Subject: Overhead surgical microscope for microsurgery training and research labs

We run a microsurgery research centre and equip its partner labs. We need a floor-standing overhead surgical microscope, 60 a year, for vessel and nerve work on small animals and for teaching.

Two people work face to face. A third looks on, and a camera feeds a 32-inch monitor (11 kg, VESA 100, M4) on the same stand. We need 3x to 50x at 300 to 340 mm from the lens. At 50x the image should be still within 2 s of letting go.

The head must reach 1.3 m from the column's turning axis, with the lens anywhere from 0.8 to 1.3 m above the floor. It tilts 45 degrees to each side, 25 back and 100 forward. One hand moves it. On release it stays put against 35 N at the lens, also when the mains fails. Drapes and filters add up to 1 kg.

The base must fit 800 x 800 mm, and the folded stand must pass a door 2.1 m high. It should weigh no more than 220 kg. Locked, it must not creep on a 5 degree ramp. No heavy moving part may end its travel closer than 25 mm to the column (ISO 13854, fingers).

Supply is 100 to 240 V through an IEC C14 inlet, 1100 W at most. If a lamp dies during a procedure, light must be back within 5 s.

Our own workshop builds it: a precision machine shop with an optics bench. Two fitters assemble every stand, and we can't pay for hard moulds or dies. Parts and labour should stay near 45,000 euros, and we'd rather see that money in the optics than in the stand.

**Design reasoning**

**What hangs out there**

The head with its suspension will weigh about 18 kg. At 0.9 m from an elbow that makes 18 x 9.81 x 0.9 = 159 N m, and one hand has to move it without feeling that.

I weigh three arms. A motorised one needs a geared drive, an encoder and force sensing on every joint, and takes money the customer wants in the optics. A spring arm is light, but a 5 % mismatch leaves 8 N m, or 9 N at the head, and it changes with the pose. A counterweight balances in every pose and costs only steel. I take the counterweight, knowing it will press on the 220 kg limit.

The swing arm turns on a horizontal axis 1085 mm up and 185 mm in front of the column's axis. It reaches 780 mm up to the elbow and 350 mm down to the knee. The boom is 875 mm long. With the arm 30 degrees forward and the boom level, the head's swivel stands 185 + 390 + 875 + 23 = 1473 mm out. With the arm 42 degrees back and the boom just above level, the highest point is about 1875 mm up.

**One weight for two directions**

Separate weights for elbow and arm would need more iron and more room. Instead, two 170 mm levers and a link rod keep a weight arm at the knee parallel to the boom, so one weight serves lift and swing. The moving block is steel, 140 x 155 x 175 mm, about 28 kg. A motor and a Tr16 x 4 screw shift it by 45 mm each way, worth 28 x 45 / 875 = 1.4 kg at the head. A 3.5 kg slider inside the swing arm travels 245 mm each way: 3.5 x 245 / 780 = 1.1 kg for the swing. On an arm in exact balance both cover the 1 kg of drapes.

Ballast below the swing axis is needed anyway, so the knee block, brake drum and end weight are made of steel. The end weight is 104 mm long. Each millimetre of it is worth 44 kg mm, and 0.5 x 780 / 44 = 9 mm of them balance half the drapes, so the slider starts from its middle with 0.5 kg on the head. The swing arm itself is an extruded 6063 tube, 100 x 110 x 4 mm. Suppliers must say whether they stock that size, as a die is ruled out; if not, arm and blocks must change to the nearest stock tube. A bell crank and two rods on 140 mm levers keep the tip link plumb.

The weight sinks as the boom rises. A pin in the bell crank's groove stops the boom at 32 degrees above level, and the turret cap has a flat there that leaves 32 mm for fingers. The weight hangs 26 mm outward of the arm's middle: at 6 mm it would pass a screw head on the column's side at 10 mm, and the 20 mm more make that 30 mm. They cost the knee's bearings about 40 x 9.81 x 0.02 = 8 N m, or 0.13 kN each.

**Holding without current**

In the worst pose the lens rim is about 1.67 m from the column axis, so 35 N asks 58 N m. Column, swing and lift each get a 72 N m permanent-magnet brake, which locks when current fails. Head swivel and both tilts get 11 N m brakes. The grips' buttons release them, and a broken wire leaves them locked.

**Boom and column**

The boom is a 55 x 4 mm tube. Under 19 kg at 0.9 m it sees 168 N m / 7620 mm³ = 22 MPa, so sag decides: about 3 mm. A 40 x 3 mm tube would sag over 10 mm and swing at about half the frequency, which is no good at 50x. It is 6061-T4 because it has to be bent. Cast A356 ends are glued and pinned in.

The balanced arm's centre stays near its swing axis. The weight with its frame, about 40 kg, hangs 26 mm outward and adds 40 x 26 / 124 = 8 mm, which makes √(88² + 185²) = 205 mm from the column axis. The casters touch the floor at least 230 mm out, so the stand is stable at full reach on a level floor. A 5 degree ramp adds 1085 x tan 5° = 95 mm, so tipping of the whole stand, with a push, must be worked out; the casters can go 40 mm further out. About 124 kg at 205 mm makes 249 N m, or 3.2 kN on each of two tapered roller bearings, with 77 mm between their middles.

**Tilting the head about itself**

A plain pivot at the suspension's lower bar would sit 393 mm above the lens rim and throw it 278 mm sideways at 45 degrees. Two bars, a C-shaped arm and two links form a double parallelogram whose centre lies near the head's centre of mass, 140 mm above the lens rim. The fore tilt crosses it at the same height. Each tilt can also be driven: (0.65 - 0.14) N m x 40 x 0.4 = 8 N m through a worm, while 1 kg at the lens asks 1.6 N m at most. Dovetail slides set the head's own balance.

**Image and light**

An f = 100 objective works with an f = -100 focus lens, 32 to 54 mm apart. That gives working distances of about 260 to 380 mm and a combined focal length of 308 to 187 mm. With a zoom of 0.44x to 3.9x, 170 mm tube lenses and 10x eyepieces, the range is 2.4x to 36x. A 1.6x turret brings 57x at the shortest distance. Splitters feed two inclining binoculars, the side viewer and the camera.

Two 300 W xenon lamps stand behind a side door. A mirror turns 90 degrees to pick one, and only one is enabled at a time. Lamp and 24 V supply deliver at most 700 W; at 80 % efficiency that is 875 W from the mains. Two fans move 16 l/s, which leaves 16 K warmer.

**Making sixty a year**

- The base frame is sand-cast iron: mass down low, and a pattern pays at this volume. So do those of the boom's ends.
- Base cover and pedestal shell are thermoformed ABS over cheap raised tools, hence their draft.
- Most column plates are laser-cut aluminium, then drilled in jigs. The suspension's links, the tilt housings and the head are milled 6061; the main joints' shafts are turned steel.
- Grips, the head's lid and the hood filler are printed nylon, which needs no mould.
- Brakes, bearings, gearmotors, glass, lamps and supplies are bought.

**Cables**

The mains inlet stays on the base, so the cord lies still. One torsion lead rises through the hollow spindle and twists by 170 degrees each way. The arm's leads pass through the hollow swing shaft. The light guide and head harness follow the levelling rods, with a bow of slack behind the lower one.

**Putting it together**

Base, spindle and turret come first, then the column frame and swing housing, then arm, weight and boom. The head is aligned on the optics bench and hung after them; the monitor comes last. Two locking pins hold swing and lift whenever weight, boom or head is off. Lamps slide out through the door, and the shell slides off sideways past post and harness.

The swing is balanced arm by arm. A master end weight of 104 mm goes on first. With the head on, 0.5 kg hung from it, the lift trimmed, both pins out and both brakes open, the fitters run the slider until the arm stays put at any lean. Every 44 / 3.5 = 12.6 mm that the slider then stands below its middle ask for 1 mm more of end weight, above it for 1 mm less. The arm's own end weight is milled to that length at its flat face, before its screw seats are bored, and takes the master's place with the swing pinned.

**Check against the brief**

- Reach: met, 1473 mm against 1300.
- Lens height at 1.3 m reach: met, about 600 to 1480 mm.
- Tilts: met, 50 degrees each side, 30 back, 120 forward.
- Working distance: met, 260 to 380 mm.
- Magnification: missed at the ends of the range. The power falls with the distance: 3.3x to 47x at 300 mm, 2.8x to 40x at 340 mm. It takes a 2x turret, 40 x 2 / 1.6 = 50x, and a zoom from 0.39x, 3.3 x 0.39 / 0.44 = 2.9x, that still reaches 3.9x. Whether one fits the head must be checked.
- Still image within 2 s: to be tested. Rubber bushes at the casters help. The whole arm's frequency and damping must be worked out first; if it rings on, boom and swing arm need stiffer tubes.
- One-hand movement: to be tested. I estimate 3 N m left on the swing, or 3 / 0.78 = 4 N at the head.
- 35 N at the lens, also without mains: met, 72 / 1.67 = 43 N at the worst place.
- 1 kg added: met on paper. The swing trim takes 1.1 kg from its middle, but the 3 N m left on the swing may use up 3 / (9.81 x 0.78) = 0.4 kg of that, too much for a trim that starts from the bare head. The end weight is matched to each arm with 0.5 kg hung on the head, which leaves 1.1 - 0.5 = 0.6 kg of trim to spare either way.
- Base: met, 720 x 720 mm. Folded height: met, about 1875 mm.
- Mass: missed. The pieces add up to about 252 kg, 15 kg of it monitor and arm. That is the price of balancing with steel. The buyer must say whether it will do; else head and column both have to get lighter, since the head alone, with 2 kg of steel to balance each kilogram, would have to lose 32 / 3 = 11 of its 18 kg.
- Ramp: to be tested. At a friction of 0.6, two floor pads at 380 N in a dip hold 456 N; 5 degrees asks 215 N.
- Finger gap: met. Under the weight 32 mm stay at the flat and 34 mm beside the cap's end wall. It passes the column's side at 18 + 20 = 38 mm and a screw head there at 10 + 20 = 30 mm.
- Supply: met on paper, 875 W against 1100 W. At 100 V that is 8.8 A of the C14 inlet's 10 A, so the supplies must take 100 to 240 V at a power factor near 1.
- Viewers: met, two binoculars face to face, a side viewer and a camera.
- Monitor: met, VESA 100. With its arm it weighs 15 kg; even with all of that 0.8 m out, the post's 25 mm journal sees 118 N m / 1530 mm³ = 77 MPa, against 235 MPa for mild steel. It doesn't tilt, and the side viewer doesn't incline.
- Light back in 5 s: to be tested. The mirror needs under 1 s; the lamp's ignition decides.
- Cost: not costed. Parts and hours must be added up against the 45,000 euros. The unpowered arm, formed covers and printed small parts serve it.

One more weak spot: a hard knock against the boom's upper stop loads the bell crank's bearings to an estimated 3.0 kN of a 3.15 kN static rating. That is too close for an estimate: the stop needs a rubber buffer, or the crank larger bearings.

Next, none of it yet in the model that follows; all seven hold up its release:

1. Tipping sum and trial.
2. Buyer's word on the mass.
3. New zoom and turret glass.
4. Buffer or larger bearings for the bell crank.
5. Costing.
6. Suppliers' word on the swing arm's tube.
7. Frequency and damping of the whole arm.

design.py (build123d, millimetres) builds the pieces and their assembly, and ends with product, the parts list, where each made piece names the folder of its shop programs. Its other words: bodies: what moves as one, the first standing still; joins: how the copies of a body hold; joints: a tree, each at 0 in the pose drawn; stops: copies that meet at the end of a range; loops: pins that close a linkage; couples: gears, screws, belts and cables; followers: pushed along until they touch; rolls: how it runs on the floor; springs: their two ends; cables: drawn only; order: each copy with the way it comes from, and how far; show: about six seconds of the product at work; along: threaded on before the wire is fixed; slings: cloth or cord fast to two bodies; carries: the load of its use; yearly: how many are made in a year; spec: the ratings, loads, sizes and flows of such a product; drives: what moves each axis; tools: tool points with their payload; unit: two parts of one bought reducer or screw; tolerances: datums, sizes and fits that matter, by piece. Part 1 of 9:

FILE: design.py
"""Counterweighted overhead surgical microscope: base, column, balanced linkage, suspension, head and monitor."""
import functools
import math

from build123d import *


# ---- Skeleton and pose
BASE_TURN, LEAN, RISE, HEAD_TURN = 34, 40, 22, 36
ARM_X, SWING_Y, SWING_Z = -80, -185, 1085
UPPER, LOWER, REACH = 780, 350, 875  # swing axis to elbow, swing axis to knee, elbow to tip
LEVER, CRANK = 170, 140  # short sides of the weight parallelogram and of the levelling parallelograms
BOOM_X, LINK_X, UPPER_ROD_X, LOWER_ROD_X = -80, 35, 45, 79  # planes, from the middle of the swing arm
SWIVEL_Y = -23  # head swivel in front of the tip pivot
SWING_RANGE, LIFT, SIDE_TILT, FORE_TILT = (-2, 70), 40, 50, (-30, 120)
RISE_RANGE, RISE_STOP_R = (-48, 32), 88  # the boom against the level, so that the weight clears the turret and the upper rod the arm
FINGER_GAP = 32  # stays between the weight's cover and the flat of the turret cap when the boom is on its rise stop

# ---- Standard parts
PITCH = {2.5: 0.45, 3: 0.5, 4: 0.7, 5: 0.8, 6: 1, 8: 1.25, 10: 1.5, 12: 1.75}
CLEAR = {2.5: 2.9, 3: 3.4, 4: 4.5, 5: 5.5, 6: 6.6, 8: 9, 10: 11, 12: 13.5}
CAP_HEAD = {2.5: 4.5, 3: 5.5, 4: 7, 5: 8.5, 6: 10, 8: 13, 10: 16}
HEX_KEY = {2.5: 2, 3: 2.5, 4: 3, 5: 4, 6: 5, 8: 6, 10: 8}
NUT = {3: (5.5, 2.4), 4: (7, 3.2), 5: (8, 4.7), 8: (13, 4), 12: (18, 6)}  # across flats, height; M8 and M12 are thin nuts
BEARING = {"32012": (60, 95, 23), "32010": (50, 80, 20), "7208": (40, 80, 18), "7006": (30, 55, 13), "7003": (17, 35, 10),
           "6904": (20, 37, 9), "7804": (20, 32, 7), "7002": (15, 32, 9), "7901": (12, 24, 6), "6803": (17, 26, 5)}
LOCKNUT = {"KM10": (50, 1.5, 70, 11, 58), "KM8": (40, 1.5, 58, 9, 50), "KM6": (30, 1.5, 45, 7, 37), "KM4": (20, 1, 32, 6, 23.5),
           "KM3": (17, 1, 28, 5, 22)}  # thread, pitch, outside, height, face
LOCKNUT_NOSE = 1  # on a main brake the nose enters the armature's bore, and the nut's body bears on the hub
WASHER, PIVOT_WASHER, HEAD_WASHER = 1.6, 2.5, 3.5  # the first is ISO 7089 M8
PLAY = 0.05  # comes off the shaft of a running or slip fit
TIGHT = 0.02  # comes off the bored seat of a bearing (N7)
PIN_SEAT = {5: 4.98, 6: 5.97, 8: 7.98, 10: 9.97, 12: 11.97}  # undersize reamers for the pressed pins
EDGE_BREAK = 0.3  # comes off the cut edges that a hand meets
NIP = 0.3  # a journal ends this far inside the rings that its screw clamps

# ---- Base
CASTER_AT, CASTER_TRAIL, WHEEL_D = 260, 30, 100
DAMPER_D, DAMPER_FLANGE, DAMPER_T, CASTER_RACE, CASTER_TOP = 30, 60, 4, 112, 120  # the vibration absorber: at each caster the frame is clamped between two rubber bushes
LOBE_AT, LOBE_R, WAIST, COVER_RIM, COVER_TOP, COVER_EDGE, COVER_DRAFT, SKIN = 240, 120, 295, 55, 160, 40, 5, 3
FRAME_UNDER, FRAME_TOP, FRAME_PAD, COVER_BOSS, FRAME_WINDOW = 126, 146, 148, 280, (160, 235, -58, 58, 25)
LOCK_Y, LOCK_Z, LOCK_FACE, LOCK_BACK, LOCK_DEPTH, LOCK_SCREWS = -256, 198, -246, -244, 40, 20
PEDAL_PAD_X, PEDAL_HUB, KNOB_EASED, LOCK_ROCK, LOCK_PAST = 160, 40, 0.3, 11, 2  # the pedal rocks by 11 degrees, the last 2 of them past centre
COVER_BORE, LOCK_WINDOW, LOCK_WINDOW_DEPTH = 150, (-36, 78, LOCK_Y - 18, LOCK_BACK + LOCK_DEPTH + 6, 7), 22
ROLLER_ARM, ROLLER_D, ROLLER_W, ROLLER_WAY = 110, 19, 11, (-19, 31, LOCK_Y - 30, LOCK_BACK + 14)  # a cam follower KR19 on a leg of the pedal, and its way through the frame
CAM_RAMPS, CAM_FOOT, CAM_ENDS, CAM_W = (10, 40), 2, (40, 74), 12  # slopes under load and before the pads touch
ROCKER_X, ROCKER_Y, ROCKER_Z, ROCKER_D, ROCKER_W, ROCKER_HUB = -55, 239.5, 62, 25, 25, 20
BRACKET_T, BRACKET_WING, BRACKET_SCREWS = 16, 13, 60
PAD_X, PAD_H, PAD_FLANGE, PAD_CLEAR, PAD_PRESS, PAD_TRAVEL = 110, 12, 4, 11, 4, 8  # a pad stands 11 clear of the floor, which pushes it back by 4 when the lock is on
PAD_SPRING, PAD_SEAT, PAD_GUIDE = 42, -8, 25  # each pad presses with 425 N, and with 380 N in a dip of 2
TAIL_X, TAIL_SEAT, TAIL_SPRING = -45, 70, 60  # a spring on the tail of the front rocker arm lifts the pads
HUB_UNDER = 110

# ---- Mains: the inlet stands still in the base's right waist, and its lead rises on the column's axis
INLET_X, INLET_Z, PLUG_WAY = 278, 96, 45  # plug and fuse drawer pass a hole in the base cover
INLET_BRACKET_W, INLET_BRACKET_T, INLET_FOOT_X, INLET_FOOT_SPAN, INLET_PIN_SPAN = 110, 1.5, 253, 94, 40
INLET_PATH = [(INLET_FOOT_X - 12, FRAME_UNDER - INLET_BRACKET_T / 2), (INLET_X - INLET_BRACKET_T / 2, FRAME_UNDER - INLET_BRACKET_T / 2), (INLET_X - INLET_BRACKET_T / 2, INLET_Z - 24)]
MAINS_D, MAINS_BORE, MAINS_BEND = 8, 12, 30
P_CLIP_T, P_CLIP_ARM, BASE_CLIP_X, FLOOR_CLIP_X, FLOOR_CLIP_Y = 1.2, 16, 80, 160, 10
MAINS_RUN = (200, -63)  # the corner of the lead's way round the 24 V supply

# ---- Column swivel
SPINDLE_PCD, SPINDLE_HOLLOW, TURRET_PCD, TURRET_STOP_R, TURRET_D = 100, 230, 132, 58, 140
TURRET_FOOT, LOW_BEARING, HIGH_BEARING, TURRET_TOP, DECK_TOP, FLOOR_TOP = 178, 180, 258, 308, 318, 333
TURRET_R, CAGE_D, CAGE_ROOM = 118, 86, 5  # the last two are the abutment of a 32012, which leaves its cage room
BRAKE_PCD, BRAKE_DEPTH, SMALL_BRAKE_PCD = 102, 38, 68
BRAKE_PILOT, HUB_SEAT, HUB_L, HUB_END, HUB_KEY = 92.05, 26.5, 30, 37, 13.5  # a magnet is centred in its bearings' bore, and a nut holds its armature on the shoulder
SPINDLE_TOP = FLOOR_TOP - BRAKE_DEPTH + HUB_END
GAP_SHIM = 0.5  # behind each armature, chosen at assembly for an air gap of 0.3
LOCK_PIN_D, LOCK_PIN_L, LOCK_PIN_STROKE = 8, 18, 8  # the lock knobs' pins enter the swing and knee shafts for assembly, service and transport

# ---- Pedestal
PED_LEFT, PED_RIGHT, PED_FRONT, PED_REAR, PED_FOOT, PED_TOP = 10, 260, -122, 262, 420, 1181
PED_DRAFT = 3
PED_EDGE, PED_SHOULDER, SLOPE, SLOPE_Z = 16, 110, 19, 975
HOOD_R, HOOD_END, HOOD_EDGE, HOOD_BLEND = 94, 198, 20, 9
PLATE, RIB_Y, RIB_RIGHT = 12, (-80, 220), 240
RIB_SCREW_Z, RIB_SCREW_X, PLATE_SCREW_Y = (400, 640, 900), (110, 225), (135, 220)
RIB_TOP, TOP_DECK_T, CHEEK_X, CHEEK_R = 947, 10, 136, 70  # deck and cheek close the column's top into a box round the swing housing
TOP_DECK_SCREW_X, TOP_DECK_SCREW_Y, CHEEK_SCREW_Y = (45, 110), (-55, 70, 195), (-62, 10, 130, 202)
HANDLE_X, HANDLE_Z, HANDLE_D, HANDLE_TILT, SHELL_SCREW_Z = 320, 933, 26, 15, 447
HANDLE_PATH = (175, (18, 200), 45, (52, 55), 40)  # from the middle: straights, and bends as (angle, radius)
HOOK_Y, HOOK_Z, HOOK_SPAN, HOOK_OUT = (-86, 226), 585, 105, 30
DOOR_Y, DOOR_Z, DOOR_W, DOOR_H, HINGE_SPAN = 118, 550, 176, 220, 100
PANEL_Y, PANEL_UP, PANEL_W, PANEL_H, KNOB_PITCH, KNOB_ROW, DISPLAY_AT = 28, 110, 226, 156, 50, -55, (25, 30)
DOOR_WINDOW = (4 - DOOR_W / 2, DOOR_W / 2 - 4, 24 - DOOR_H / 2, DOOR_H / 2 - 8, 10)  # left, right, foot, top, corner
PANEL_WINDOW = (16 - PANEL_W / 2, PANEL_W / 2 - 16, 8 - PANEL_H / 2, PANEL_H / 2 - 8, 7)
SHELF_Z, SHELF_X, SHELF_W, SHELF_SCREW_X = (470, 680), 30, 206, (45, 130)
LAMP_X, BEAM_Y, BEAM_Z, LAMP_SPAN, FAN_HOLES, DIMMER_Y, OPTICS_X = 168, 120, 520, 108, 50, 88, 84  # both lamps slide straight out through the door
LAMP_D, LAMP_FOOT, LAMP_H, DUCT, DUCT_WALL, DUCT_ENDS, DUCT_DROP = 52, 10, 92, 80, 2, (34, 212), 35  # the duct takes the lamps' air out through the rear wall
DUCT_HANGERS, OUTLET_PITCH = [(LAMP_X - 22, 70), (LAMP_X + 22, 70), (LAMP_X, 200)], 12
LAMP_SUPPLY_AT, SUPPLY_AT, EARTH_AT = [(135, 3), (135, 137)], (138, 70), (215, 50)
MAINS_WAYS, RIB_EARTH_AT, PLATE_EARTH_AT = [(80, -60), (80, 200)], (224, 400), (150, 410)
SELECTOR_TURN, DIMMER_TURN, FINGER_R = 90, 300, 16  # each finds its home against a stop
CONTROL_BOARD, BRAKE_BOARD, PANEL_BOARD, HEAD_BOARD, HEAD_BOARD_BORE = (170, 110), (110, 90), (170, 60), (58, 58), 5
CONTROL_AT, BRAKE_BOARD_AT, BRAKE_PLUG_PITCH, BOARD_MARGIN, BOARD_T = (127, 860), (-16, 860), 15, 5, 1.6
LENS_PLUG_PITCH, LENS_PLUG_Y, LEAD_Z = 13, 24.5, 102  # the head board's plugs open sideways, and their leads run above the beams
BOARD_RESTS = [(10.5, 42), (5, -42)]  # behind the rows of plugs of the control board
CONTROL_PLUGS = {"24 V in": (-77, -20), "monitor": (-77, 20), "fans": (52, -48), "switches": (78, -8), "panel": (16, -48), "head": (-6, -48),
                 "lamp 1": (78, 15), "lamp 2": (78, 25), "door": (78, 36), "heat": (78, -32),
                 **{motor: (21 * k - 63, 48) for k, motor in enumerate(("trim", "side", "fore", "select", "dim", "swing", "shift"))}}
SOCKET_X, SOCKET_Z, SWITCH_Y = (100, 170), 362, 180
SKIRT_PATH, SKIRT_H = [(PED_LEFT, -100.75), (243.75, -100.75), (243.75, 240.75), (PED_LEFT, 240.75)], 110
SHELF_PATH = [(RIB_Y[0] + 7, -26), (RIB_Y[0] + 7, -1), (RIB_Y[1] - 7, -1), (RIB_Y[1] - 7, -26)]
HANGER_PATH, HANGER_W, HANGER_SLOT_Z = [(-1, 915), (-1, 531), (-50, 531), (-50, 552)], 176, 880
OPTICS_PATH, FILTER_PATH = [(0, 75), (0, 0.75), (28, 0.75)], [(8, 2.25), (34, 2.25), (52, 69.5)]  # the heat filter leans 15 degrees
HOOD_NOTCH, HARNESS_AT, FILLER_SCREW_Y = (20, 134), (38, 40), (70, 115)  # the shell slides off past post and harness
FILLER_LAP, FILLER_GASKET, FILLER_FLANGE = 8, 1, 2  # the filler laps over the shell on a gasket, and seals on the post
HARNESS_WAY, HARNESS_RIM, MONITOR_LEAD_Y = (24, 52, 23, 49), 1190, 28  # a raised rim with a split grommet round the three cables
SWING_PCD, SWING_FLANGE_PCD, SWING_STOP, SWING_KNOB, SWING_JOURNAL = 58, 136, -30, (126, -105), 207

# ---- Swing arm and weight
ARM_W, ARM_D, ARM_R, ARM_WALL, ARM_END, CAP_T = 100, 110, 16, 4, 59, 12
TUBE_PLAY = 0.8  # between what is machined and the inside of a stock tube
BLOCK_SLOT, BLOCK_FLOOR, BLOCK_SEAT, CUP_SCREWS = 34, 80, 24.8, 52
LEVER_T, LEVER_NECK, LIFT_STOP_R, ROOT_PCD = 30, 22, 45, 50
ROOT_FLANGE_D, ROOT_FACE, ROOT_PIN_D, ROOT_PIN_L = 64, 14, 5, 20  # the boom's root sits on the elbow shaft's flange
ROOT_PIN_SLIP, ROOT_PIN_ZONE = 5.03, 0.02  # the pins are pressed into the flange and slip into the root; both patterns lie true to the register within this zone
LEVER_KEY_L, KEYWAY_TOP, LEVER_CLAMP = 45, 18.3, -27  # two keys DIN 6885 8 x 7 carry the boom's moment, and a clamp screw takes out their play
SPACER_T, CUP_FLOOR, CUP_RIM, LIFT_KNOB_Z, BRAKE_LEAD = 20, 65, 105, 57.5, -67.5
CUP_SEAT_D = 61  # the cup's shoulder passes the arm's wall and seats on the knee block, so that its screws leave the brake's air gap alone
WEIGHT_X, BEAM_END, WEIGHT_END, END_T, WEIGHT_W, WEIGHT_H = -26, 310, 645, 20, 153, 169  # the first leaves room for fingers between the weight and the column's side
GUIDE_SPAN, BEAM_SCREW_Z, WEIGHT_AT, WEIGHT_L, TRIM = 96, (-29, 30, 57), 392, 175, 45
SLUG_W, SLUG_H = 140, 155  # balances the head at the middle of the trim, which allows 1.4 kg more or less
SLIDER_W, SLIDER_D, SLIDER_L, SLIDER_SPAN, SLIDER_END_T = 86, 90, 62, 60, 10  # the weight in the swing arm, 3.5 kg
SLIDER_FOOT, SLIDER_TRAVEL = 52, 245  # trims the swing for 1.1 kg more or less at the head
WEIGHT_COVER_PATH = [(-77.25, 0.25), (-77.25, 85.25), (77.25, 85.25), (77.25, 0.25)]
COLLAR, LINK_COLLAR, SHORT_COLLAR, LONG_COLLAR = 4, 14, 5, 35  # stand-off of the four pivot bushes; the last two carry the head
CRANK_HUB_D, CRANK_SHOULDER = 42, 3  # the bell crank turns on a pivot like the head's, which takes the couple between the rise stop and the lower rod
LINK_D, LINK_INSET, ROD_D, ROD_INSET, CLIP_SPAN, CLIP_OUT = 32, 35, 16, 36, 11, 13
HARNESS_SAG = 220  # light guide and harness hang this far behind the lower rod, which is the slack for the whole swing
BALL_D, BALL_W, BALL_SHIM = 18, 10, 2  # rod end ISO 12240-4, series E, size 12; a shim fills the rest of its journal
BOOM_D, BOOM_WALL, BOOM_START, BOOM_HEADING, SPIGOT = 55, 4, (28, 60), 31, 60
BOOM_PATH = (85, (21, 250), 130, (19, 600), 285)

# ---- Suspension, from the tip pivot
TIP_LEFT, TIP_RIGHT, TIP_FOOT, SWIVEL_STOP_R, FORE_STOP_R = -22, 26, -37, 34, 33
TIP_AXLE_FOOT = (44, 8)  # spreads the 20 kN of the tip screw, and the head's sideways moment, on the cast boom tip
TIP_SCREWS = [(-11, -6), (15, -6), (2, 10)]
RING_TOP, SMALL_BRAKE_Z, SWIVEL_TOP, SWIVEL_FOOT = -52, -66, -86, -136
SWIVEL_SEAT = -104 - GAP_SHIM  # a shim on it, under the upper bearing, is chosen from the measured stack for the brake's air gap of 0.2
UPPER_BAR_Z, LOWER_BAR_Z, CENTRE_Z = -157, -241, -494  # the last is the height of both tilt axes
BAR_BACK, BAR_T, BAR_H, BAR_ENDS, C_PIVOT, LINK_PIVOT = 62, 14, 48, (-137, 83), -105, -150
LINK_T, CENTRE_X = 20, -15  # the lower pivots stand this far left of the upper, which lays the side tilt's axis through the centre of mass
FORE_X, FORE_Y, SCOPE_X = -62, -8, 45
TILT_R, TILT_DEPTH, TILT_WALL, TILT_PCD, LID_T = 44, 86, 20, 32, 10
WORM_CENTRES, WORM_TURN, WORM_Z, WORM_RATIO, WHEEL_FLAT, TILT_BRAKE_Z = 28, 40, -34, 40, 11.5, -59
WORM_L, WORM_FORK, WORM_CHEEK = 16, 9, 15  # the fork that takes the worm's thrust, from its middle
WORM_SPRING, WORM_THROW, MESH_KEY = 0.45, 0.3, 3  # a disc spring takes the worm's end float, and an eccentric pin sets the mesh without backlash
CLUTCH_SEAT, CLUTCH_SPACER = -41, 5  # the end screw clamps armature, spacers and the carrier's bearings on this shoulder
WORM_TIP, WHEEL_ROOT, SLIP_RING_D, SLIP_RING_Z = 18, 37.5, 66, -76.5  # the brake turns with the worm wheel and is fed by a slip ring
SWITCH_FIELD, NAME_FIELD, LID_NOTCH, LID_SEAM = (-16, 16, -35, -17), (-24, 24, -6, 7), (-14, 14, 100, 110), 22  # sunk into the side lid
SIDE_LID_SCREWS, FORE_LID_SCREWS = [(-30, 96), (30, 96)], [(-48, 6), (-48, 40), (-48, 68)]
SHIFT_RANGE, SHIFT_STRIP, SHIFT_Z, SHIFT_DRIVE = (-5, 30), (-162, FORE_X), -29, (-135, -112, -61)  # the sideways balance: strip, and motor face, nut and height of its drive
LOWER_LINK_SCREWS = [(x, SHIFT_Z) for x in (-74, -102, -130)]
HEAD_DROP, HEIGHT_RANGE, SADDLE_ENDS, SADDLE_PLATE_T = 14, (-1, 32), (-28, 88), 6  # the head's centre of mass lies on the fore axis; it is raised when accessories hang lower
BALANCE_Z, BALANCE_NUT, SLIDE_KNOB_Y = 19, 74, 14
CROSS_Y, CROSS_FACE, CROSS_SCREW_Z, CROSS_TRAVEL, CROSS_TAIL = -25.5, 48, 36, 15, 20  # the fore-and-aft balance; with one binocular off it moves by 11 to 13

# ---- Head, from a point of the optical axis that lies HEAD_DROP under the fore axis
HEAD_W, HEAD_FOOT, DECK_UNDER, DECK_Z, HEAD_TOP, BARREL_FOOT, RAIL_FOOT, CASSETTE_FOOT = 86, 6, 36, 44, 100, -76, -88, -108
CHANNEL, PORT_Z, PORT_PCD, EYES = 22, 76, 37, 58
# Objective (f = 100) and focus lens (f = -100) give a working distance of 260 to 380. Above them each channel has an afocal zoom of 0.44x to 3.9x and an extender
# of 1.6x; with tube lenses of f = 170 and 10x eyepieces the whole magnifies 2.4 to 36 times, or 57 times with the extender.
ZOOM_F, ZOOM_ENDS, FRONT_LENS_D, LENS_D, LENS_T = (70, -15, 18, -15), (-35, 39), 20, 12, 4  # front lens, variator, compensator and rear lens; where the first and the last stand
LENS_TRAVEL = {"zoom": (-27.5, 12.5), "compensator": (26, 31.5), "focus": (-70, -49)}  # the middle of each carrier
SPINDLES, MOTOR_FACE, GUIDE_R, GUIDE_ANGLES = [(-23, 18.5), (23, 18.5), (-23, -18.5)], 42, 30, (120, 60, 270)  # each carrier's bush runs on the rod beside its spindle
CARRIER_T, CARRIER_BUSH, BUSH_PROUD, ZOOM_PLATE = 6, 24, 1.5, (-42, -32)
PLATE_NOTCH = (22.5, 22)  # the corner of each notch that gives a set screw of the zoom plate a square face
IRIS_Z, IRIS_OPEN, IRIS_SHUT, IRIS_EDGES, IRIS_ARM, RACK_X, PINION_R = -50, 17, 9, (-20, 29), 4, 27, 4  # a blade brings two small stops under the front lenses
IRIS_EAR = (-23.4, -15, -2)  # edge and ends of the ear that lengthens the blade's guide
IRIS_SCREWS, KNOB_GAP = [(-26, -8), (-26, 8), (0, 27)], 1.2  # an O-ring under the iris knob and the extender knob holds each at its stop
EXTENDER_D, EXTENDER_ENDS, EXTENDER_SPACING, EXTENDER_STOP_R = 46, (45, 59), 9, 20  # a quarter turn brings two pairs of f = 24 and f = -15 into the channels
PRISM_DECK, PRISM_DECK_SPAN, SPLITTER = (64, 68), 58, 16
LIGHT_Y, LIGHT_LENS_Y, LIGHT_LENS_D, COLLECTOR_D = 29, 26.3, 20, 14  # the light lens, f = 30, stands 2.7 off the beam and bends it by 5 degrees onto the middle of the field
# Each main path has six reflections, two of them on a roof: splitter, roof prism, mirror, rhomboid. The image is upright and true to the hand.
NECK_W, NECK_OUT, NECK_Z, NECK_R, NECK_TOP, NECK_SLOPE, NECK_DROP, ROOF_FACE = 64, 18, 62, 23.5, 42, 22, 30, 12  # about the axis on which a binocular inclines
NECK_CHAMBER, NECK_INSIDE, NECK_SCREWS = (-17, 20), 23, [(y, z) for y in (-17, 31) for z in (-27.5, 27.5)]
INCLINE, INCLINE_RANGE, MIRROR_R, MIRROR_PIN = -10, (-10, 45), 13, 36  # the mirror's pivot and the yoke's pins lie on one circle, so the mirror turns half as far
YOKE_BACK, YOKE_FACE, YOKE_H, YOKE_R, YOKE_WASHER, YOKE_CHEEK, YOKE_SHOULDER = 25, 35, 58, 17, 1, 4.2, 6  # disc springs press each cheek with 300 N: 1.8 N m against 0.6 of weight
SPIGOT_D, PORT_D, GROOVE_W, GROOVE_DEPTH = 48, 26, 3, 2  # the pin of each clamp screw stands in a groove, so that nothing falls when it is eased
EYE_OFFSET, EYE_ANGLES, EYE_STOP_R = 27, (11, 52.3), 20  # each prism housing turns about its beam, from 75 to 55 between the eyes
MOUNT_BACK, MOUNT_FACE, EYE_FOOT, EYE_TOP = 4, 12, 17, 54
EYE_PIVOT_D, EYE_BEAM_D, RHOMBOID_R, RHOMBOID_Z = 19.5, 17.5, (9, 11), 18.5  # the rhomboid widens with the beam to the field of 21
SLIDE_SCREWS = [(-29, 16), (29, 16), (-29, 36), (29, 36)]
RING_SCREWS = [(-28, -27), (0, -33), (28, -27), (-28, 27), (28, 27)]
BAFFLE_Y, BAFFLE_T, BAFFLE_H, BAFFLE_W, BAFFLE_SCREWS = 17.2, 2, 15, 53, 44  # keeps the lamp's glare off the objective
PERISCOPE_X, PERISCOPE_W, PERISCOPE_RISE, CAMERA_RISE, GRIP_STEM = 75, 40, 22, 45, 45
LEFT_ROD_AT, RIGHT_ROD_AT, GRIP_SEATS = (18, 30), (-29, 19), (LID_T, 11)

# ---- Monitor
POST_AT, POST_TOP, POST_D, MONITOR_ARM, MONITOR_ARM_T, MONITOR_GAP = (70, 100), 1187, 50, 305, 38, 2
MONITOR_TURNS, MONITOR_SWING, MONITOR_STOP_R = (-2, 110, 42), 45, 20
MONITOR_W, MONITOR_H, MONITOR_D, MONITOR_Z, MONITOR_OUT, VESA = 760, 463, 87, 1535, 190, 100  # VESA MIS-D 100, M4


def sin(a):
    return math.sin(math.radians(a))


def cos(a):
    return math.cos(math.radians(a))


def tan(a):
    return math.tan(math.radians(a))


def asin(v):
    return math.degrees(math.asin(v))


def compensator_at(variator):
    """Where the compensator stands so that the beam leaves the zoom parallel."""
    front, second, third, rear = ZOOM_F
    near = ZOOM_ENDS[0] + front - variator
    image = variator + near * second / (near + second)
    span = ZOOM_ENDS[1] - rear - image
    return round(image + (span + math.sqrt(span * (span - 4 * third))) / 2, 2)


# ---- Frames. SIDE has its z along +x and the side view in its xy; FRONT has its z along -y and the front view in its xy.
SIDE, FRONT, BACK, DOWN = Plane.YZ.location, Rot(90, 0, 0), Rot(-90, 0, 0), Rot(180, 0, 0)
LEFT = SIDE * DOWN
HERE = [Location()]
BASE = Rot(0, 0, BASE_TURN)
SWING = Pos(ARM_X, SWING_Y, SWING_Z)
ARM = SWING * Rot(-LEAN, 0, 0)
ELBOW_BLOCK, KNEE_BLOCK = ARM * Pos(0, 0, UPPER), ARM * Pos(0, 0, -LOWER) * Rot(0, 180, 0)
ELBOW, KNEE = Pos(ELBOW_BLOCK.position), ARM * Pos(0, 0, -LOWER)
BOOM, BEAM = ELBOW * Rot(-RISE, 0, 0), Pos(KNEE.position) * Rot(-RISE, 0, 0)
GUIDE = BEAM * Pos(WEIGHT_X, 0, 0) * BACK  # z runs back along the weight's screw, y points down
TIP = Pos((BOOM * Pos(0, -REACH, 0)).position)
LINK = Pos((BEAM * Pos(LINK_X, LEVER, 0)).position) * Rot(-LEAN, 0, 0)
LOWER_ROD = SWING * Pos(LOWER_ROD_X, CRANK, 0) * Rot(-LEAN, 0, 0)
UPPER_ROD = ELBOW * Pos(UPPER_ROD_X, 0, CRANK) * Rot(90 - RISE, 0, 0)
SWIVEL = TIP * Pos(0, SWIVEL_Y, 0)
HEAD = SWIVEL * Rot(0, 0, HEAD_TURN)
SIDE_UNIT = HEAD * Plane((0, BAR_BACK - BAR_T - 2, LOWER_BAR_Z), (-1, 0, 0), (0, 1, 0)).location
FORE_UNIT = HEAD * Plane((FORE_X, FORE_Y, CENTRE_Z), (0, -1, 0), (1, 0, 0)).location
WORM = Rot(0, 0, WORM_TURN) * Pos(WORM_CENTRES, 0, WORM_Z)
SCOPE = HEAD * Pos(SCOPE_X, FORE_Y, CENTRE_Z - HEAD_DROP)
NECKS = [SCOPE * Rot(0, 0, a) * Pos(0, -HEAD_W / 2 - NECK_OUT, NECK_Z) * LEFT * Rot(0, 0, 180) for a in (0, 180)]  # x points out, y up
YOKES = [neck * Rot(0, 0, INCLINE) for neck in NECKS]
PORTS = [SCOPE * Rot(0, 0, a) * Pos(HEAD_W / 2, 0, PORT_Z) * SIDE for a in (0, 180)]
VIEWER = SCOPE * Pos(PERISCOPE_X + PERISCOPE_W, 0, PORT_Z + PERISCOPE_RISE) * SIDE
BINOCULARS = [*(yoke * Pos(YOKE_FACE, 0) * Rot(0, 90, 0) for yoke in YOKES), VIEWER * Pos(0, 0, 78) * Rot(0, 0, 180)]
GRIP_RODS = [FORE_UNIT * Pos(*LEFT_ROD_AT, -TILT_DEPTH - LID_T) * Rot(0, 0, 25) * DOWN, SCOPE * Pos(HEAD_W / 2, *RIGHT_ROD_AT) * SIDE * Rot(0, 0, -90)]
GRIP_PINS = [rod * Pos(edge, 0, -depth / 2) * SIDE for rod, edge, depth in zip(GRIP_RODS, (15, RIGHT_ROD_AT[1] - HEAD_FOOT), GRIP_SEATS)]
GRIP_CLAMPS = [HEAD * Pos(FORE_X - TILT_DEPTH - LID_T - 4, FORE_Y - LEFT_ROD_AT[0], CENTRE_Z - LEFT_ROD_AT[1]) * Rot(0, 0, 180), SCOPE * Pos(86, *RIGHT_ROD_AT) * Rot(-22, 0, 0)]
GRIPS = [GRIP_CLAMPS[0] * Pos(GRIP_STEM, 30, 0) * Rot(0, 0, 180) * Rot(0, 6, 0), GRIP_CLAMPS[1] * Pos(GRIP_STEM, -30, 0) * Rot(0, -27, 0)]
PANEL = Pos(PED_RIGHT, PANEL_Y, SLOPE_Z) * Rot(0, -SLOPE, 0) * SIDE * Pos(0, PANEL_UP)
DOOR = Pos(PED_RIGHT, DOOR_Y, DOOR_Z) * SIDE
HANGER = Pos(PED_LEFT, PED_FRONT, 0) * Rot(0, 0, PED_DRAFT) * Pos(98, 0, 0)
HANDLE = Pos(HANDLE_X, sum(RIB_Y) / 2, HANDLE_Z) * Rot(0, HANDLE_TILT, 0) * Rot(0, 0, 90)
OPTICS = Pos(OPTICS_X, BEAM_Y + 25, SHELF_Z[0]) * FRONT
POST = Pos(*POST_AT, POST_TOP)
FIRST_ARM = POST * Pos(0, 0, MONITOR_GAP) * Rot(0, 0, MONITOR_TURNS[0])
SECOND_ARM = Pos((FIRST_ARM * Pos(MONITOR_ARM, 0, MONITOR_ARM_T + MONITOR_GAP)).position) * Rot(0, 0, MONITOR_TURNS[1])
RISER = Pos((SECOND_ARM * Pos(MONITOR_ARM, 0, MONITOR_ARM_T + MONITOR_GAP)).position) * Rot(0, 0, MONITOR_TURNS[2])
RISER_H = MONITOR_Z - RISER.position.Z
MONITOR = RISER * Pos(0, MONITOR_D - MONITOR_OUT, RISER_H) * FRONT  # on its VESA face, z toward the viewer


# ---- Patterns and features. A hole runs from its place toward -z, as a screw does.
def ring(pcd, count, start=0, z=0):
    return [Rot(0, 0, start + 360 * k / count) * Pos(pcd / 2, 0, z) for k in range(count)]


def grid(dx, dy, z=0):
    return [Pos(i * dx / 2, j * dy / 2, z) for j in (-1, 1) for i in (-1, 1)]


def pair(dx, y=0, z=0):
    return [Pos(i * dx / 2, y, z) for i in (-1, 1)]


def at(points, z=0):
    return [Pos(x, y, z) for x, y in points]


def on(frame, places, then=Location()):
    return [frame * p * then for p in places]


def radial(angle, r, z):
    """A place at radius r whose z points outward."""
    return Rot(0, 0, angle) * Pos(r, 0, z) * SIDE


def outline(points, radii=0):
    """A face through points in xy, each corner rounded by its radius."""
    radii = radii if isinstance(radii, (list, tuple)) else [radii] * len(points)
    points, edges, ends = [Vector(p) for p in points], [], []
    for before, corner, after, r in zip(points[-1:] + points, points, points[1:] + points[:1], radii):
        a, b = (before - corner).normalized(), (after - corner).normalized()
        half = a.get_angle(b) / 2
        ends.append((corner + a * r / tan(half), corner + b * r / tan(half)) if r else (corner, corner))
        edges.append([Edge.make_three_point_arc(ends[-1][0], corner + (a + b).normalized() * (r / sin(half) - r), ends[-1][1])] if r else [])
    for k, (_, start) in enumerate(ends):
        if (end := ends[(k + 1) % len(ends)][0]) != start:
            edges[k].append(Edge.make_line(start, end))
    face = Face(Wire([e for group in edges for e in group]))
    return face if face.normal_at().Z > 0 else -face


def half_section(start, outside, inside=(), edge=0.5):
    """Half the section of a turned piece. From z = start, outside and inside are steps of (diameter, z at which it ends); outer corners are chamfered."""
    def steps(rows):
        return [p for (d, end), begin in zip(rows, [start] + [z for _, z in rows]) for p in (Vector(d / 2, begin), Vector(d / 2, end))]
    corners, points = steps(outside) + steps(inside or [(0, outside[-1][1])])[::-1], []
    for before, corner, after in zip(corners[-1:] + corners, corners, corners[1:] + corners[:1]):
        a, b = before - corner, after - corner
        size = min(edge, 0.3 * a.length, 0.3 * b.length)
        points += [corner + a.normalized() * size, corner + b.normalized() * size] if corner.X and b.cross(a).Z > 0 and size else [corner]
    return Plane.XZ * outline(points)


def turn(start, outside, inside=(), edge=0.5):
    revolve(half_section(start, outside, inside, edge), Axis.Z)


def oblong(x0, x1, y0, y1, r=0):
    return outline([(x0, y0), (x1, y0), (x1, y1), (x0, y1)], r)


def slab(x0, x1, y0, y1, z0, z1, r=0, mode=Mode.ADD, frame=Location()):
    extrude(frame * Pos(0, 0, z0) * oblong(x0, x1, y0, y1, r), z1 - z0, mode=mode)


def stud(places, d, height, mode=Mode.ADD):
    add([p * Solid.make_cylinder(d / 2, height) for p in places], mode=mode)


def hollow(places, *profile):
    """Cuts a round hole whose wall runs through (diameter, depth) points."""
    points = [(0, 0), *((d / 2, -depth) for d, depth in profile), (0, -profile[-1][1])]
    tool = Solid.revolve(Plane.XZ * outline(points), 360, Axis.Z)
    add([p * tool for p in places], mode=Mode.SUBTRACT)


def drill(places, d, depth):
    hollow(places, (d, 0), (d, depth))


def tap(places, m, depth):
    """A blind thread, or a reamed blind hole, with its core drilled deeper."""
    core, end = round(m - PITCH[m], 1), depth + math.ceil(2 * PITCH[m])
    hollow(places, (m, 0), (m, depth), (core, depth), (core, end))


def dowel_hole(places, d, depth):
    hollow(places, (d, 0), (d, depth), (d - 0.1, depth), (d - 0.1, depth + 1))


def counterbore(places, m, depth, sunk):
    head = math.ceil(CAP_HEAD[m] + 0.6)
    hollow(places, (head, 0), (head, sunk), (CLEAR[m], sunk), (CLEAR[m], depth))


def countersink(places, m, depth):
    hollow(places, (2.24 * m + 0.2, 0), (CLEAR[m], (2.24 * m + 0.2 - CLEAR[m]) / 2), (CLEAR[m], depth))


def seat(places, d, depth):
    hollow(places, (d + 1, 0), (d, 0.5), (d, depth))


def pivot_seat(places, bearing="7901", shoulder=2):
    """A pair of bearings against a shoulder."""
    _, outside, width = BEARING[bearing]
    seat(places, outside - TIGHT, 2 * width)
    drill(places, outside - 4, 2 * width + shoulder)


def pivot_thread(places, through=None):
    """The pilot of a pivot bush, and the thread of its screw."""
    drill(places, 8, through) if through else tap(places, 8, 19)
    seat(places, 12, 2.5)


def slot(places, length, width, depth):
    for p in places:
        slab(-length / 2, length / 2, -width / 2, width / 2, -depth, 0, width / 2, Mode.SUBTRACT, p)


def arc_groove(frame, r, width, start, span, depth):
    points = [(r * cos(a), r * sin(a)) for a in (start, start + span / 2, start + span)]
    extrude(frame * Face(Wire([Edge.make_three_point_arc(*points)]).offset_2d(width / 2)), depth, dir=-Plane(frame).z_dir, mode=Mode.SUBTRACT)


def round_face(builder, top, r, axis=Axis.Z):
    fillet(builder.faces().filter_by(axis).sort_by(axis)[-1 if top else 0].outer_wire().edges(), r)


def brushed(folded):
    """A folded sheet with the cut edges of both its sides broken."""
    with BuildPart() as p:
        add(folded)
        faces = p.faces()
        sides = [f for f in faces if f.area / sum(e.length for e in f.edges()) > 2]
        cuts = {e for f in faces if f not in sides for e in f.edges()}
        chamfer([e for f in sides for e in f.edges() if e in cuts], EDGE_BREAK)
    return p.part


def strip(points, t, r):
    """The section of a folded sheet along its middle line, with the inside radius r."""
    points = [Vector(p) for p in points]
    ways = [(b - a).normalized() for a, b in zip(points, points[1:])]
    sides = []
    for side in (1, -1):
        for k, p in enumerate(points):
            a, b = ways[max(k - 1, 0)], ways[min(k, len(ways) - 1)]
            shift = Vector(0, 0, side).cross(a + b) * (t / 2 / (1 + a.dot(b)))
            sides.append((p + shift, 0 if k in (0, len(ways)) else r if a.cross(b).Z * side > 0 else r + t))
    return outline(*zip(*sides[:len(points)], *sides[:len(points) - 1:-1]))


def route(start, heading, steps, hand=1):
    """A path in xy of straights and (angle, radius) bends to the left, or to the right with hand -1; and its heading at the end."""
    here, edges = Vector(start), []
    for step in steps:
        way = Vector(cos(heading), sin(heading))
        if isinstance(step, tuple):
            centre = here + Vector(-way.Y, way.X) * hand * step[1]
            edges.append(Edge.make_three_point_arc(*(centre + (here - centre).rotate(Axis.Z, hand * step[0] * f) for f in (0, 0.5, 1))))
            heading += hand * step[0]
        else:
            edges.append(Edge.make_line(here, here + way * step))
        here = edges[-1] @ 1
    return Wire(edges), heading


def along(point, heading):
    """A place in xy whose z points along the heading, and whose y is the plane's normal."""
    return Pos(point) * Rot(0, 0, heading) * SIDE


def pipe(path, d, bore=0):
    section = Face(Wire.make_circle(d / 2), [Wire.make_circle(bore / 2)] if bore else [])
    sweep(Plane(path @ 0, (0, 0, 1), path % 0) * section, path)


BOOM_LINE, BOOM_END_HEADING = route((-BOOM_START[0], BOOM_START[1]), 180 - BOOM_HEADING, BOOM_PATH)
BOOM_ENDS = [along(BOOM_LINE @ 0, 180 - BOOM_HEADING), along(BOOM_LINE @ 1, BOOM_END_HEADING + 180)]  # z points into the tube
HANDLE_HALF, HANDLE_HEADING = route((0, 0), 0, HANDLE_PATH)
HANDLE_STEPS = (*HANDLE_PATH[:0:-1], 2 * HANDLE_PATH[0], *HANDLE_PATH[1:])
HANDLE_LINE, _ = route((-(HANDLE_HALF @ 1).X, (HANDLE_HALF @ 1).Y), -HANDLE_HEADING, HANDLE_STEPS)
HOOK_STEPS = (HOOK_OUT, (90, 10), HOOK_SPAN - 20, (90, 10), HOOK_OUT)
HOOK_LINE, _ = route((-10, -HOOK_SPAN / 2), 0, HOOK_STEPS)
LIFT_STOPS = [Rot(0, 0, way * (LIFT + asin((LEVER_NECK + 4) / LIFT_STOP_R))) * Pos(LIFT_STOP_R, 0) for way in (1, -1)]
BLOCK_SCREWS = [Pos(x, 0, z) for z in (48, -92) for x in (-27, 27)]
LEVER_KEYS, LEVER_SCREW = [Rot(0, 0, 90), Rot(0, 0, -90)], Pos(LEVER_CLAMP, LEVER_NECK) * BACK
END_SCREWS = pair(60, -15)
C_HOLES = [Pos(C_PIVOT, UPPER_BAR_Z), Pos(C_PIVOT, LOWER_BAR_Z), Pos(C_PIVOT + CENTRE_X, CENTRE_Z)]
SECOND_HOLES = [Pos(LINK_PIVOT, LOWER_BAR_Z), Pos(LINK_PIVOT + CENTRE_X, CENTRE_Z)]
SLIDER_AT, SLIDER_HEAD = SLIDER_FOOT + SLIDER_TRAVEL, SLIDER_FOOT + 2 * SLIDER_TRAVEL + SLIDER_L
SLIDER_ENDS = [Pos(0, 0, SLIDER_FOOT) * Rot(0, 180, 0), Pos(0, 0, SLIDER_HEAD)]  # z points away from the weight
SLIDER_SCREWS, SLIDER_MOTOR_SCREWS = pair(40, 0, SLIDER_END_T / 2), ring(26, 4, 45)
SHELL_SCREWS = [Pos(PED_RIGHT, y, SHELL_SCREW_Z) * SIDE for y in RIB_Y]
HOOK_ENDS = [Pos(PED_RIGHT, y, HOOK_Z + dz) * SIDE for y in HOOK_Y for dz in (-HOOK_SPAN / 2, HOOK_SPAN / 2)]
HANGER_SCREWS = [HANGER * Pos(x, 0, z) * FRONT for x, z in ((-35, 900), (35, 900), (-35, 860), (35, 860))]
BLANK_SCREWS = [Pos(PED_RIGHT, 60, z) * SIDE for z in (772, 792)]  # they close the holes for an accessory bracket
PANEL_STUDS = grid(PANEL_W - 16, PANEL_H - 16)
PANEL_POSTS = on(Pos(0, 15), grid(PANEL_BOARD[0] - 2 * BOARD_MARGIN, PANEL_BOARD[1] - 2 * BOARD_MARGIN))
BOARD_POSTS = [Pos(*spot) * p for spot, size in ((CONTROL_AT, CONTROL_BOARD), (BRAKE_BOARD_AT, BRAKE_BOARD))
               for p in grid(size[0] - 2 * BOARD_MARGIN, size[1] - 2 * BOARD_MARGIN)]
SKIRT_SCREWS = [Pos(x, y, DECK_TOP + 7.5) * way for x, y, way in ((135, -101.5, FRONT), (244.5, -40, SIDE), (244.5, 205, SIDE), (135, 241.5, BACK))]
FLOOR_SCREWS = at([(PED_LEFT + PLATE / 2, y) for y in PLATE_SCREW_Y] + [(x, y) for y in RIB_Y for x in RIB_SCREW_X])
TOP_DECK_SCREWS, CHEEK_SCREWS = at([(x, y) for y in RIB_Y for x in TOP_DECK_SCREW_X]), at([(CHEEK_X, y) for y in CHEEK_SCREW_Y])
CHEEK_CLAMP = Pos(SWING_Y - 12, SWING_Z + CHEEK_R + 5.5) * LEFT
CAP_SCREWS = at([(-45, -84), (-45, 84)])
LAMPS = [Pos(LAMP_X, BEAM_Y, SHELF_Z[0]) * Rot(0, 0, a) * Pos(0, -LAMP_SPAN / 2) for a in (0, 180)]
LAMP_SCREWS = grid(FAN_HOLES, FAN_HOLES)
DUCT_TOP, CUT_OUT_AT = SHELF_Z[1] - 2 - DUCT_DROP, [(LAMP_X, lamp.position.Y) for lamp in LAMPS]
DUCT_AXIS = Pos(LAMP_X, 0, DUCT_TOP - DUCT / 2) * BACK  # z runs to the rear, y points down
OUTLET = Pos(LAMP_X, PED_REAR - (LAMP_X - PED_LEFT) * tan(PED_DRAFT), DUCT_TOP - DUCT / 2) * Rot(0, 0, -PED_DRAFT) * BACK
OUTLET_VENTS = on(OUTLET, at([((i - 2.5) * OUTLET_PITCH, (j - 2.5) * OUTLET_PITCH) for i in range(6) for j in range(6)]))
FINGER_ROOM = asin(3 / FINGER_R)
SELECTOR_STOPS = [Rot(0, 0, a) * Pos(FINGER_R, 0) for a in (-SELECTOR_TURN / 2 - FINGER_ROOM, SELECTOR_TURN / 2 + FINGER_ROOM)]
DIMMER_STOPS = [Rot(0, 0, a) * Pos(FINGER_R, 0) for a in (270 + FINGER_ROOM, 270 - DIMMER_TURN - FINGER_ROOM)]
HINGES = [DOOR * Pos(DOOR_W / 2 + 2, y) for y in (-HINGE_SPAN / 2, HINGE_SPAN / 2)]
LATCH, INTERLOCK, DOOR_KNOB = (DOOR * Pos(x, up - DOOR_H / 2) for x, up in ((0, 12), (-50, 12), (0, 84)))
DOOR_EARTH, SKIRT_EARTH = DOOR * Pos(66, 0, 2), Pos(244.5, 60, SOCKET_Z) * SIDE * Rot(0, 0, 90)
INLET = Pos(INLET_X, 0, INLET_Z) * SIDE
INLET_FEET, INLET_PINS = (on(Pos(INLET_FOOT_X, 0, FRAME_UNDER) * Rot(0, 0, 90), pair(span), DOWN) for span in (INLET_FOOT_SPAN, INLET_PIN_SPAN))
BASE_EARTH, ON_FOOT = Pos(INLET_FOOT_X, 31, FRAME_UNDER) * DOWN * Rot(0, 0, 90), Pos(0, 0, INLET_BRACKET_T)
BASE_CLIP, P_CLIP_Z = Pos(BASE_CLIP_X, -P_CLIP_ARM, HUB_UNDER) * DOWN, MAINS_D / 2 + P_CLIP_T
FLOOR_CLIPS = on(Location(), [Pos(FLOOR_CLIP_X, MAINS_RUN[1]), Pos(MAINS_RUN[0], FLOOR_CLIP_Y) * Rot(0, 0, -90)], Pos(0, P_CLIP_ARM))
ROOT_PINS, FLANGE_FACE = ring(ROOT_PCD, 4, 22.5), BOOM_X + ROOT_FACE
ROCKER_TURN, BRACKET_Y = asin((PAD_CLEAR + PAD_PRESS) / PAD_X), ROCKER_Y - (ROCKER_W + BRACKET_T) / 2 - 2.7

ROCKER_SCREWS, CAM_SCREWS = on(Pos(ROCKER_X, 0), grid(BRACKET_SCREWS, 2 * BRACKET_Y)), at([(46, CAM_FOOT), (58, CAM_FOOT)])
LOCK_BLOCK_SCREWS, ROLLER_AT = pair(LOCK_SCREWS, LOCK_BACK + LOCK_DEPTH - 11), Rot(0, 0, LOCK_ROCK - LOCK_PAST) * Pos(0, -ROLLER_ARM)
HOOD_TOP = Pos(PED_LEFT, 0, PED_TOP) * Rot(0, PED_DRAFT, 0)
SWING_LOCK, LIFT_LOCK = radial(SWING_KNOB[1], 56, SWING_KNOB[0]), radial(180, 56, LIFT_KNOB_Z)  # on the swing housing and on the brake cup
SIDE_STOP, WORM_PIN = Pos(0, (UPPER_BAR_Z - LOWER_BAR_Z) / 2), Pos(0, -(WORM_FORK + WORM_CHEEK) / 2, -TILT_WALL - WORM_Z)
BRUSH_SCREWS = pair(12, 43)
SADDLE_SCREWS, STRIP_MIDDLE = pair(44, 12), sum(SHIFT_STRIP) / 2
CROSS_SCREW, GIB_SCREW = Pos(-35, CROSS_Y, CROSS_SCREW_Z) * LEFT, Pos(0, CROSS_Y - CROSS_TAIL / 2 - 6.6, CROSS_FACE - 3) * FRONT  # the second takes out the dovetail's play
GUIDE_RODS, IRIS = [Rot(0, 0, a) * Pos(GUIDE_R, 0) for a in GUIDE_ANGLES], radial(0, HEAD_W / 2, IRIS_Z)
PLATE_SCREWS = [Pos(rod.position) * Pos(0, 0, sum(ZOOM_PLATE) / 2) * side * Pos(0, 0, 9) for rod, side in zip(GUIDE_RODS, (LEFT, SIDE))]
EXTENDER_PIN, MIRROR_PIVOT = Rot(0, 0, 45) * Pos(EXTENDER_STOP_R, 0, DECK_Z), Pos((Rot(0, 0, 270 - MIRROR_PIN) * Pos(MIRROR_R, 0)).position)
NECK_SIDES, YOKE_W, YOKE_PIN = [Location(), Rot(0, 180, 0)], NECK_W + 2 * (YOKE_WASHER + YOKE_CHEEK), Rot(0, 0, MIRROR_PIN) * Pos(MIRROR_R, 0)
NECK_HOLES, NECK_LID = on(Pos(-NECK_OUT, 0) * SIDE, at(NECK_SCREWS)), Rot(0, 0, 45) * Pos(NECK_SLOPE, 0) * SIDE
BAFFLE_HOLES = on(Pos(0, BAFFLE_Y - BAFFLE_T, -BAFFLE_H / 2) * FRONT, pair(BAFFLE_SCREWS))
PLUNGER = Pos(28, HEAD_W / 2, CASSETTE_FOOT + 13) * BACK
EYE_ANGLE = math.degrees(math.acos((EYES - CHANNEL) / 2 / EYE_OFFSET))
EYE_PLACES, EYE_STOPS = ([Pos(-CHANNEL / 2, 0) * Rot(0, 0, 180 - a), Pos(CHANNEL / 2, 0) * Rot(0, 0, a)] for a in (EYE_ANGLE, sum(EYE_ANGLES) / 2))
BINOCULAR_SCREWS, MOUNT_SCREWS = at([(EYE_OFFSET, -14), (EYE_OFFSET, 14), (EYE_OFFSET + 14, 0)]), ring(54, 3, 90)
WALL_HINGE_SCREWS, DOOR_HINGE_SCREWS = ([hinge * Pos(x, y) for hinge in HINGES for y in (-8, 8)] for x in (9, -9))
HANDLE_SEATS = [Pos(PED_RIGHT, y, HANDLE_Z) * SIDE for y in RIB_Y]
COVER_SCREWS = [Pos(x, 0, z) for z in (BEAM_END + END_T / 2, WEIGHT_END - END_T / 2) for x in (-45, 45)]
GRIP_KEYS = [Pos(0, -14, z) * FRONT for z in (-14, -30, -46)] + [Pos(14.6, 0, -68) * SIDE]
GRIP_STICK = Pos(18, 0, -16) * SIDE


# ---- Standard and bought parts
def hexagon(af):
    return outline([(af / 2 / cos(30) * cos(a), af / 2 / cos(30) * sin(a)) for a in range(0, 360, 60)])


@functools.cache
def cap_screw(m, length):
    with BuildPart() as p:
        turn(-length, [(m, 0), (CAP_HEAD[m], m)], edge=0)
        extrude(Pos(0, 0, m / 2) * hexagon(HEX_KEY[m]), m, mode=Mode.SUBTRACT)
    return p.part


@functools.cache
def button_screw(m, length):
    head, high = (14 if m == 8 else 10.5 if m == 6 else 1.9 * m), 0.55 * m
    with BuildPart() as p:
        revolve(Plane.XZ * outline([(0, -length), (m / 2, -length), (m / 2, 0), (head / 2, 0), (head / 2, 0.2 * high), (0.38 * head, 0.72 * high), (0.22 * head, high), (0, high)]), Axis.Z)
        extrude(Pos(0, 0, 0.3 * high) * hexagon(0.62 * m), m, mode=Mode.SUBTRACT)
    return p.part


@functools.cache
def sunk_screw(m, length):
    with BuildPart() as p:
        revolve(Plane.XZ * outline([(0, -length), (m / 2, -length), (m / 2, -0.62 * m), (1.12 * m, 0), (0, 0)]), Axis.Z)
        extrude(hexagon(0.62 * m), -0.45 * m, mode=Mode.SUBTRACT)
    return p.part


@functools.cache
def set_screw(m, length):
    with BuildPart() as p:
        turn(-length, [(m, 0)], edge=0.12 * m)
        extrude(hexagon(m / 2), -0.45 * m, mode=Mode.SUBTRACT)
    return p.part


@functools.cache
def dog_screw(length):  # ISO 4028 M4
    with BuildPart() as p:
        turn(-length, [(2.5, 2 - length), (4, 0)], edge=0.2)
        extrude(hexagon(2), -1.8, mode=Mode.SUBTRACT)
    return p.part


@functools.cache
def dowel(d, length):
    with BuildPart() as p:
        turn(0, [(d, length)], edge=0.1 * d)
    return p.part


@functools.cache
def nut(m):
    with BuildPart() as p:
        extrude(hexagon(NUT[m][0]), NUT[m][1])
        stud(HERE, m, NUT[m][1], Mode.SUBTRACT)
    return p.part


@functools.cache
def sleeve(bore, outside, length, edge=0.3):
    with BuildPart() as p:
        turn(0, [(outside, length)], [(bore, length)] if bore else (), edge)
    return p.part


def raceway(name, gap=0):
    """The steps between a bearing's rings; the row of balls or rollers is a rib on the inner ring."""
    bore, outside, width = BEARING[name]
    land, row = (bore + share * (outside - bore) for share in (0.32, 0.68))
    return [(land + 16 * gap, width / 4 - gap), (row + 2 * gap, 3 * width / 4 + gap), (land + 16 * gap, width)]


@functools.cache
def inner_ring(name):
    bore, _, width = BEARING[name]
    with BuildPart() as p:
        turn(0, raceway(name), [(bore, width)], 0.3)
    return p.part


@functools.cache
def outer_ring(name):
    _, outside, width = BEARING[name]
    with BuildPart() as p:
        turn(0, [(outside, width)], raceway(name, PLAY / 2), 0.3)
    return p.part


@functools.cache
def locknut(name):
    m, _, outside, high, face = LOCKNUT[name]
    with BuildPart() as p:
        turn(0, [(face, LOCKNUT_NOSE), (outside, high)], [(m, high)])
        for a in range(0, 360, 90):
            slab(outside / 2 - 2, outside, -2, 2, 0, high, mode=Mode.SUBTRACT, frame=Rot(0, 0, a))
    return p.part


@functools.cache
def key(width, high, length):
    with BuildPart() as p:
        slab(-width / 2, width / 2, -length / 2, length / 2, 0, high, width / 2)
    return p.part


@functools.cache
def block(dx, dy, dz, r=0):
    with BuildPart() as p:
        slab(-dx / 2, dx / 2, -dy / 2, dy / 2, 0, dz, r)
    return p.part


@functools.cache
def stepped(start, *steps, edge=0.5):
    with BuildPart() as p:
        turn(start, steps, edge=edge)
    return p.part


@functools.cache
def make_standoff():
    with BuildPart() as p:
        extrude(hexagon(5.5), 10)
        stud([Pos(0, 0, -4)], 3, 4)
        drill([Pos(0, 0, 10)], 3, 7)
    return p.part


@functools.cache
def make_brake_magnet():
    with BuildPart() as p:
        turn(-30, [(92, 0), (110, 6)], [(42, 6)])
        drill(ring(BRAKE_PCD, 8, 0, 6), CLEAR[4], 6)
    return p.part


@functools.cache
def make_brake_armature():
    with BuildPart() as p:
        turn(-BRAKE_DEPTH, [(90, -30), (40, -8)], [(25, -8)])
        slab(0, 15.8, -4, 4, -BRAKE_DEPTH, 0, mode=Mode.SUBTRACT)  # DIN 6885 keyway 8
    return p.part


@functools.cache
def make_small_magnet():
    with BuildPart() as p:
        turn(-18, [(60, 0), (76, 4)], [(32, 4)])
        drill(ring(SMALL_BRAKE_PCD, 4, 45, 4), CLEAR[4], 4)
    return p.part


@functools.cache
def make_small_armature():
    with BuildPart() as p:
        turn(-28, [(22.5, -24), (58, -18), (30, -2)], [(17, -2)], 0.3)
        slab(0, 10.8, -2.5, 2.5, -28, 0, mode=Mode.SUBTRACT)  # DIN 6885 keyway 5
    return p.part


@functools.cache
def make_damper():  # drawn as it lies clamped
    with BuildPart() as p:
        turn(-9.5, [(DAMPER_D, 0), (DAMPER_FLANGE, DAMPER_T)], [(20, DAMPER_T)])
    return p.part


@functools.cache
def make_caster_stem():
    with BuildPart() as p:
        turn(CASTER_RACE - 8, [(20 - PLAY, CASTER_RACE), (44, CASTER_TOP), (12, CASTER_TOP + 25)])
    return p.part


@functools.cache
def make_caster_fork():
    with BuildPart() as p:
        stud([Pos(0, 0, CASTER_RACE - 10)], 44, 10)
        extrude(Pos(-9, 0) * SIDE * outline([(-18, 104), (-18, 70), (CASTER_TRAIL, 25), (CASTER_TRAIL + 30, 60), (18, 104)], [0, 10, 16, 16, 0]), 18)
        drill([Pos(0, 0, CASTER_RACE)], 20, 8)
        drill([Pos(9, CASTER_TRAIL, WHEEL_D / 2) * SIDE], 12, 18)
    return p.part


@functools.cache
def make_caster_wheel():
    with BuildPart() as p:
        turn(-31, [(WHEEL_D, -9.2), (12 - PLAY, 9.2), (WHEEL_D, 31)], edge=3)
    return p.part


@functools.cache
def make_roller_stud():
    with BuildPart() as p:
        turn(-20, [(8, 0), (15, 0.6), (10, ROLLER_W + 0.6), (15, ROLLER_W + 1.2)], edge=0.1)
        extrude(Pos(0, 0, -20) * hexagon(4), 4, mode=Mode.SUBTRACT)
    return p.part
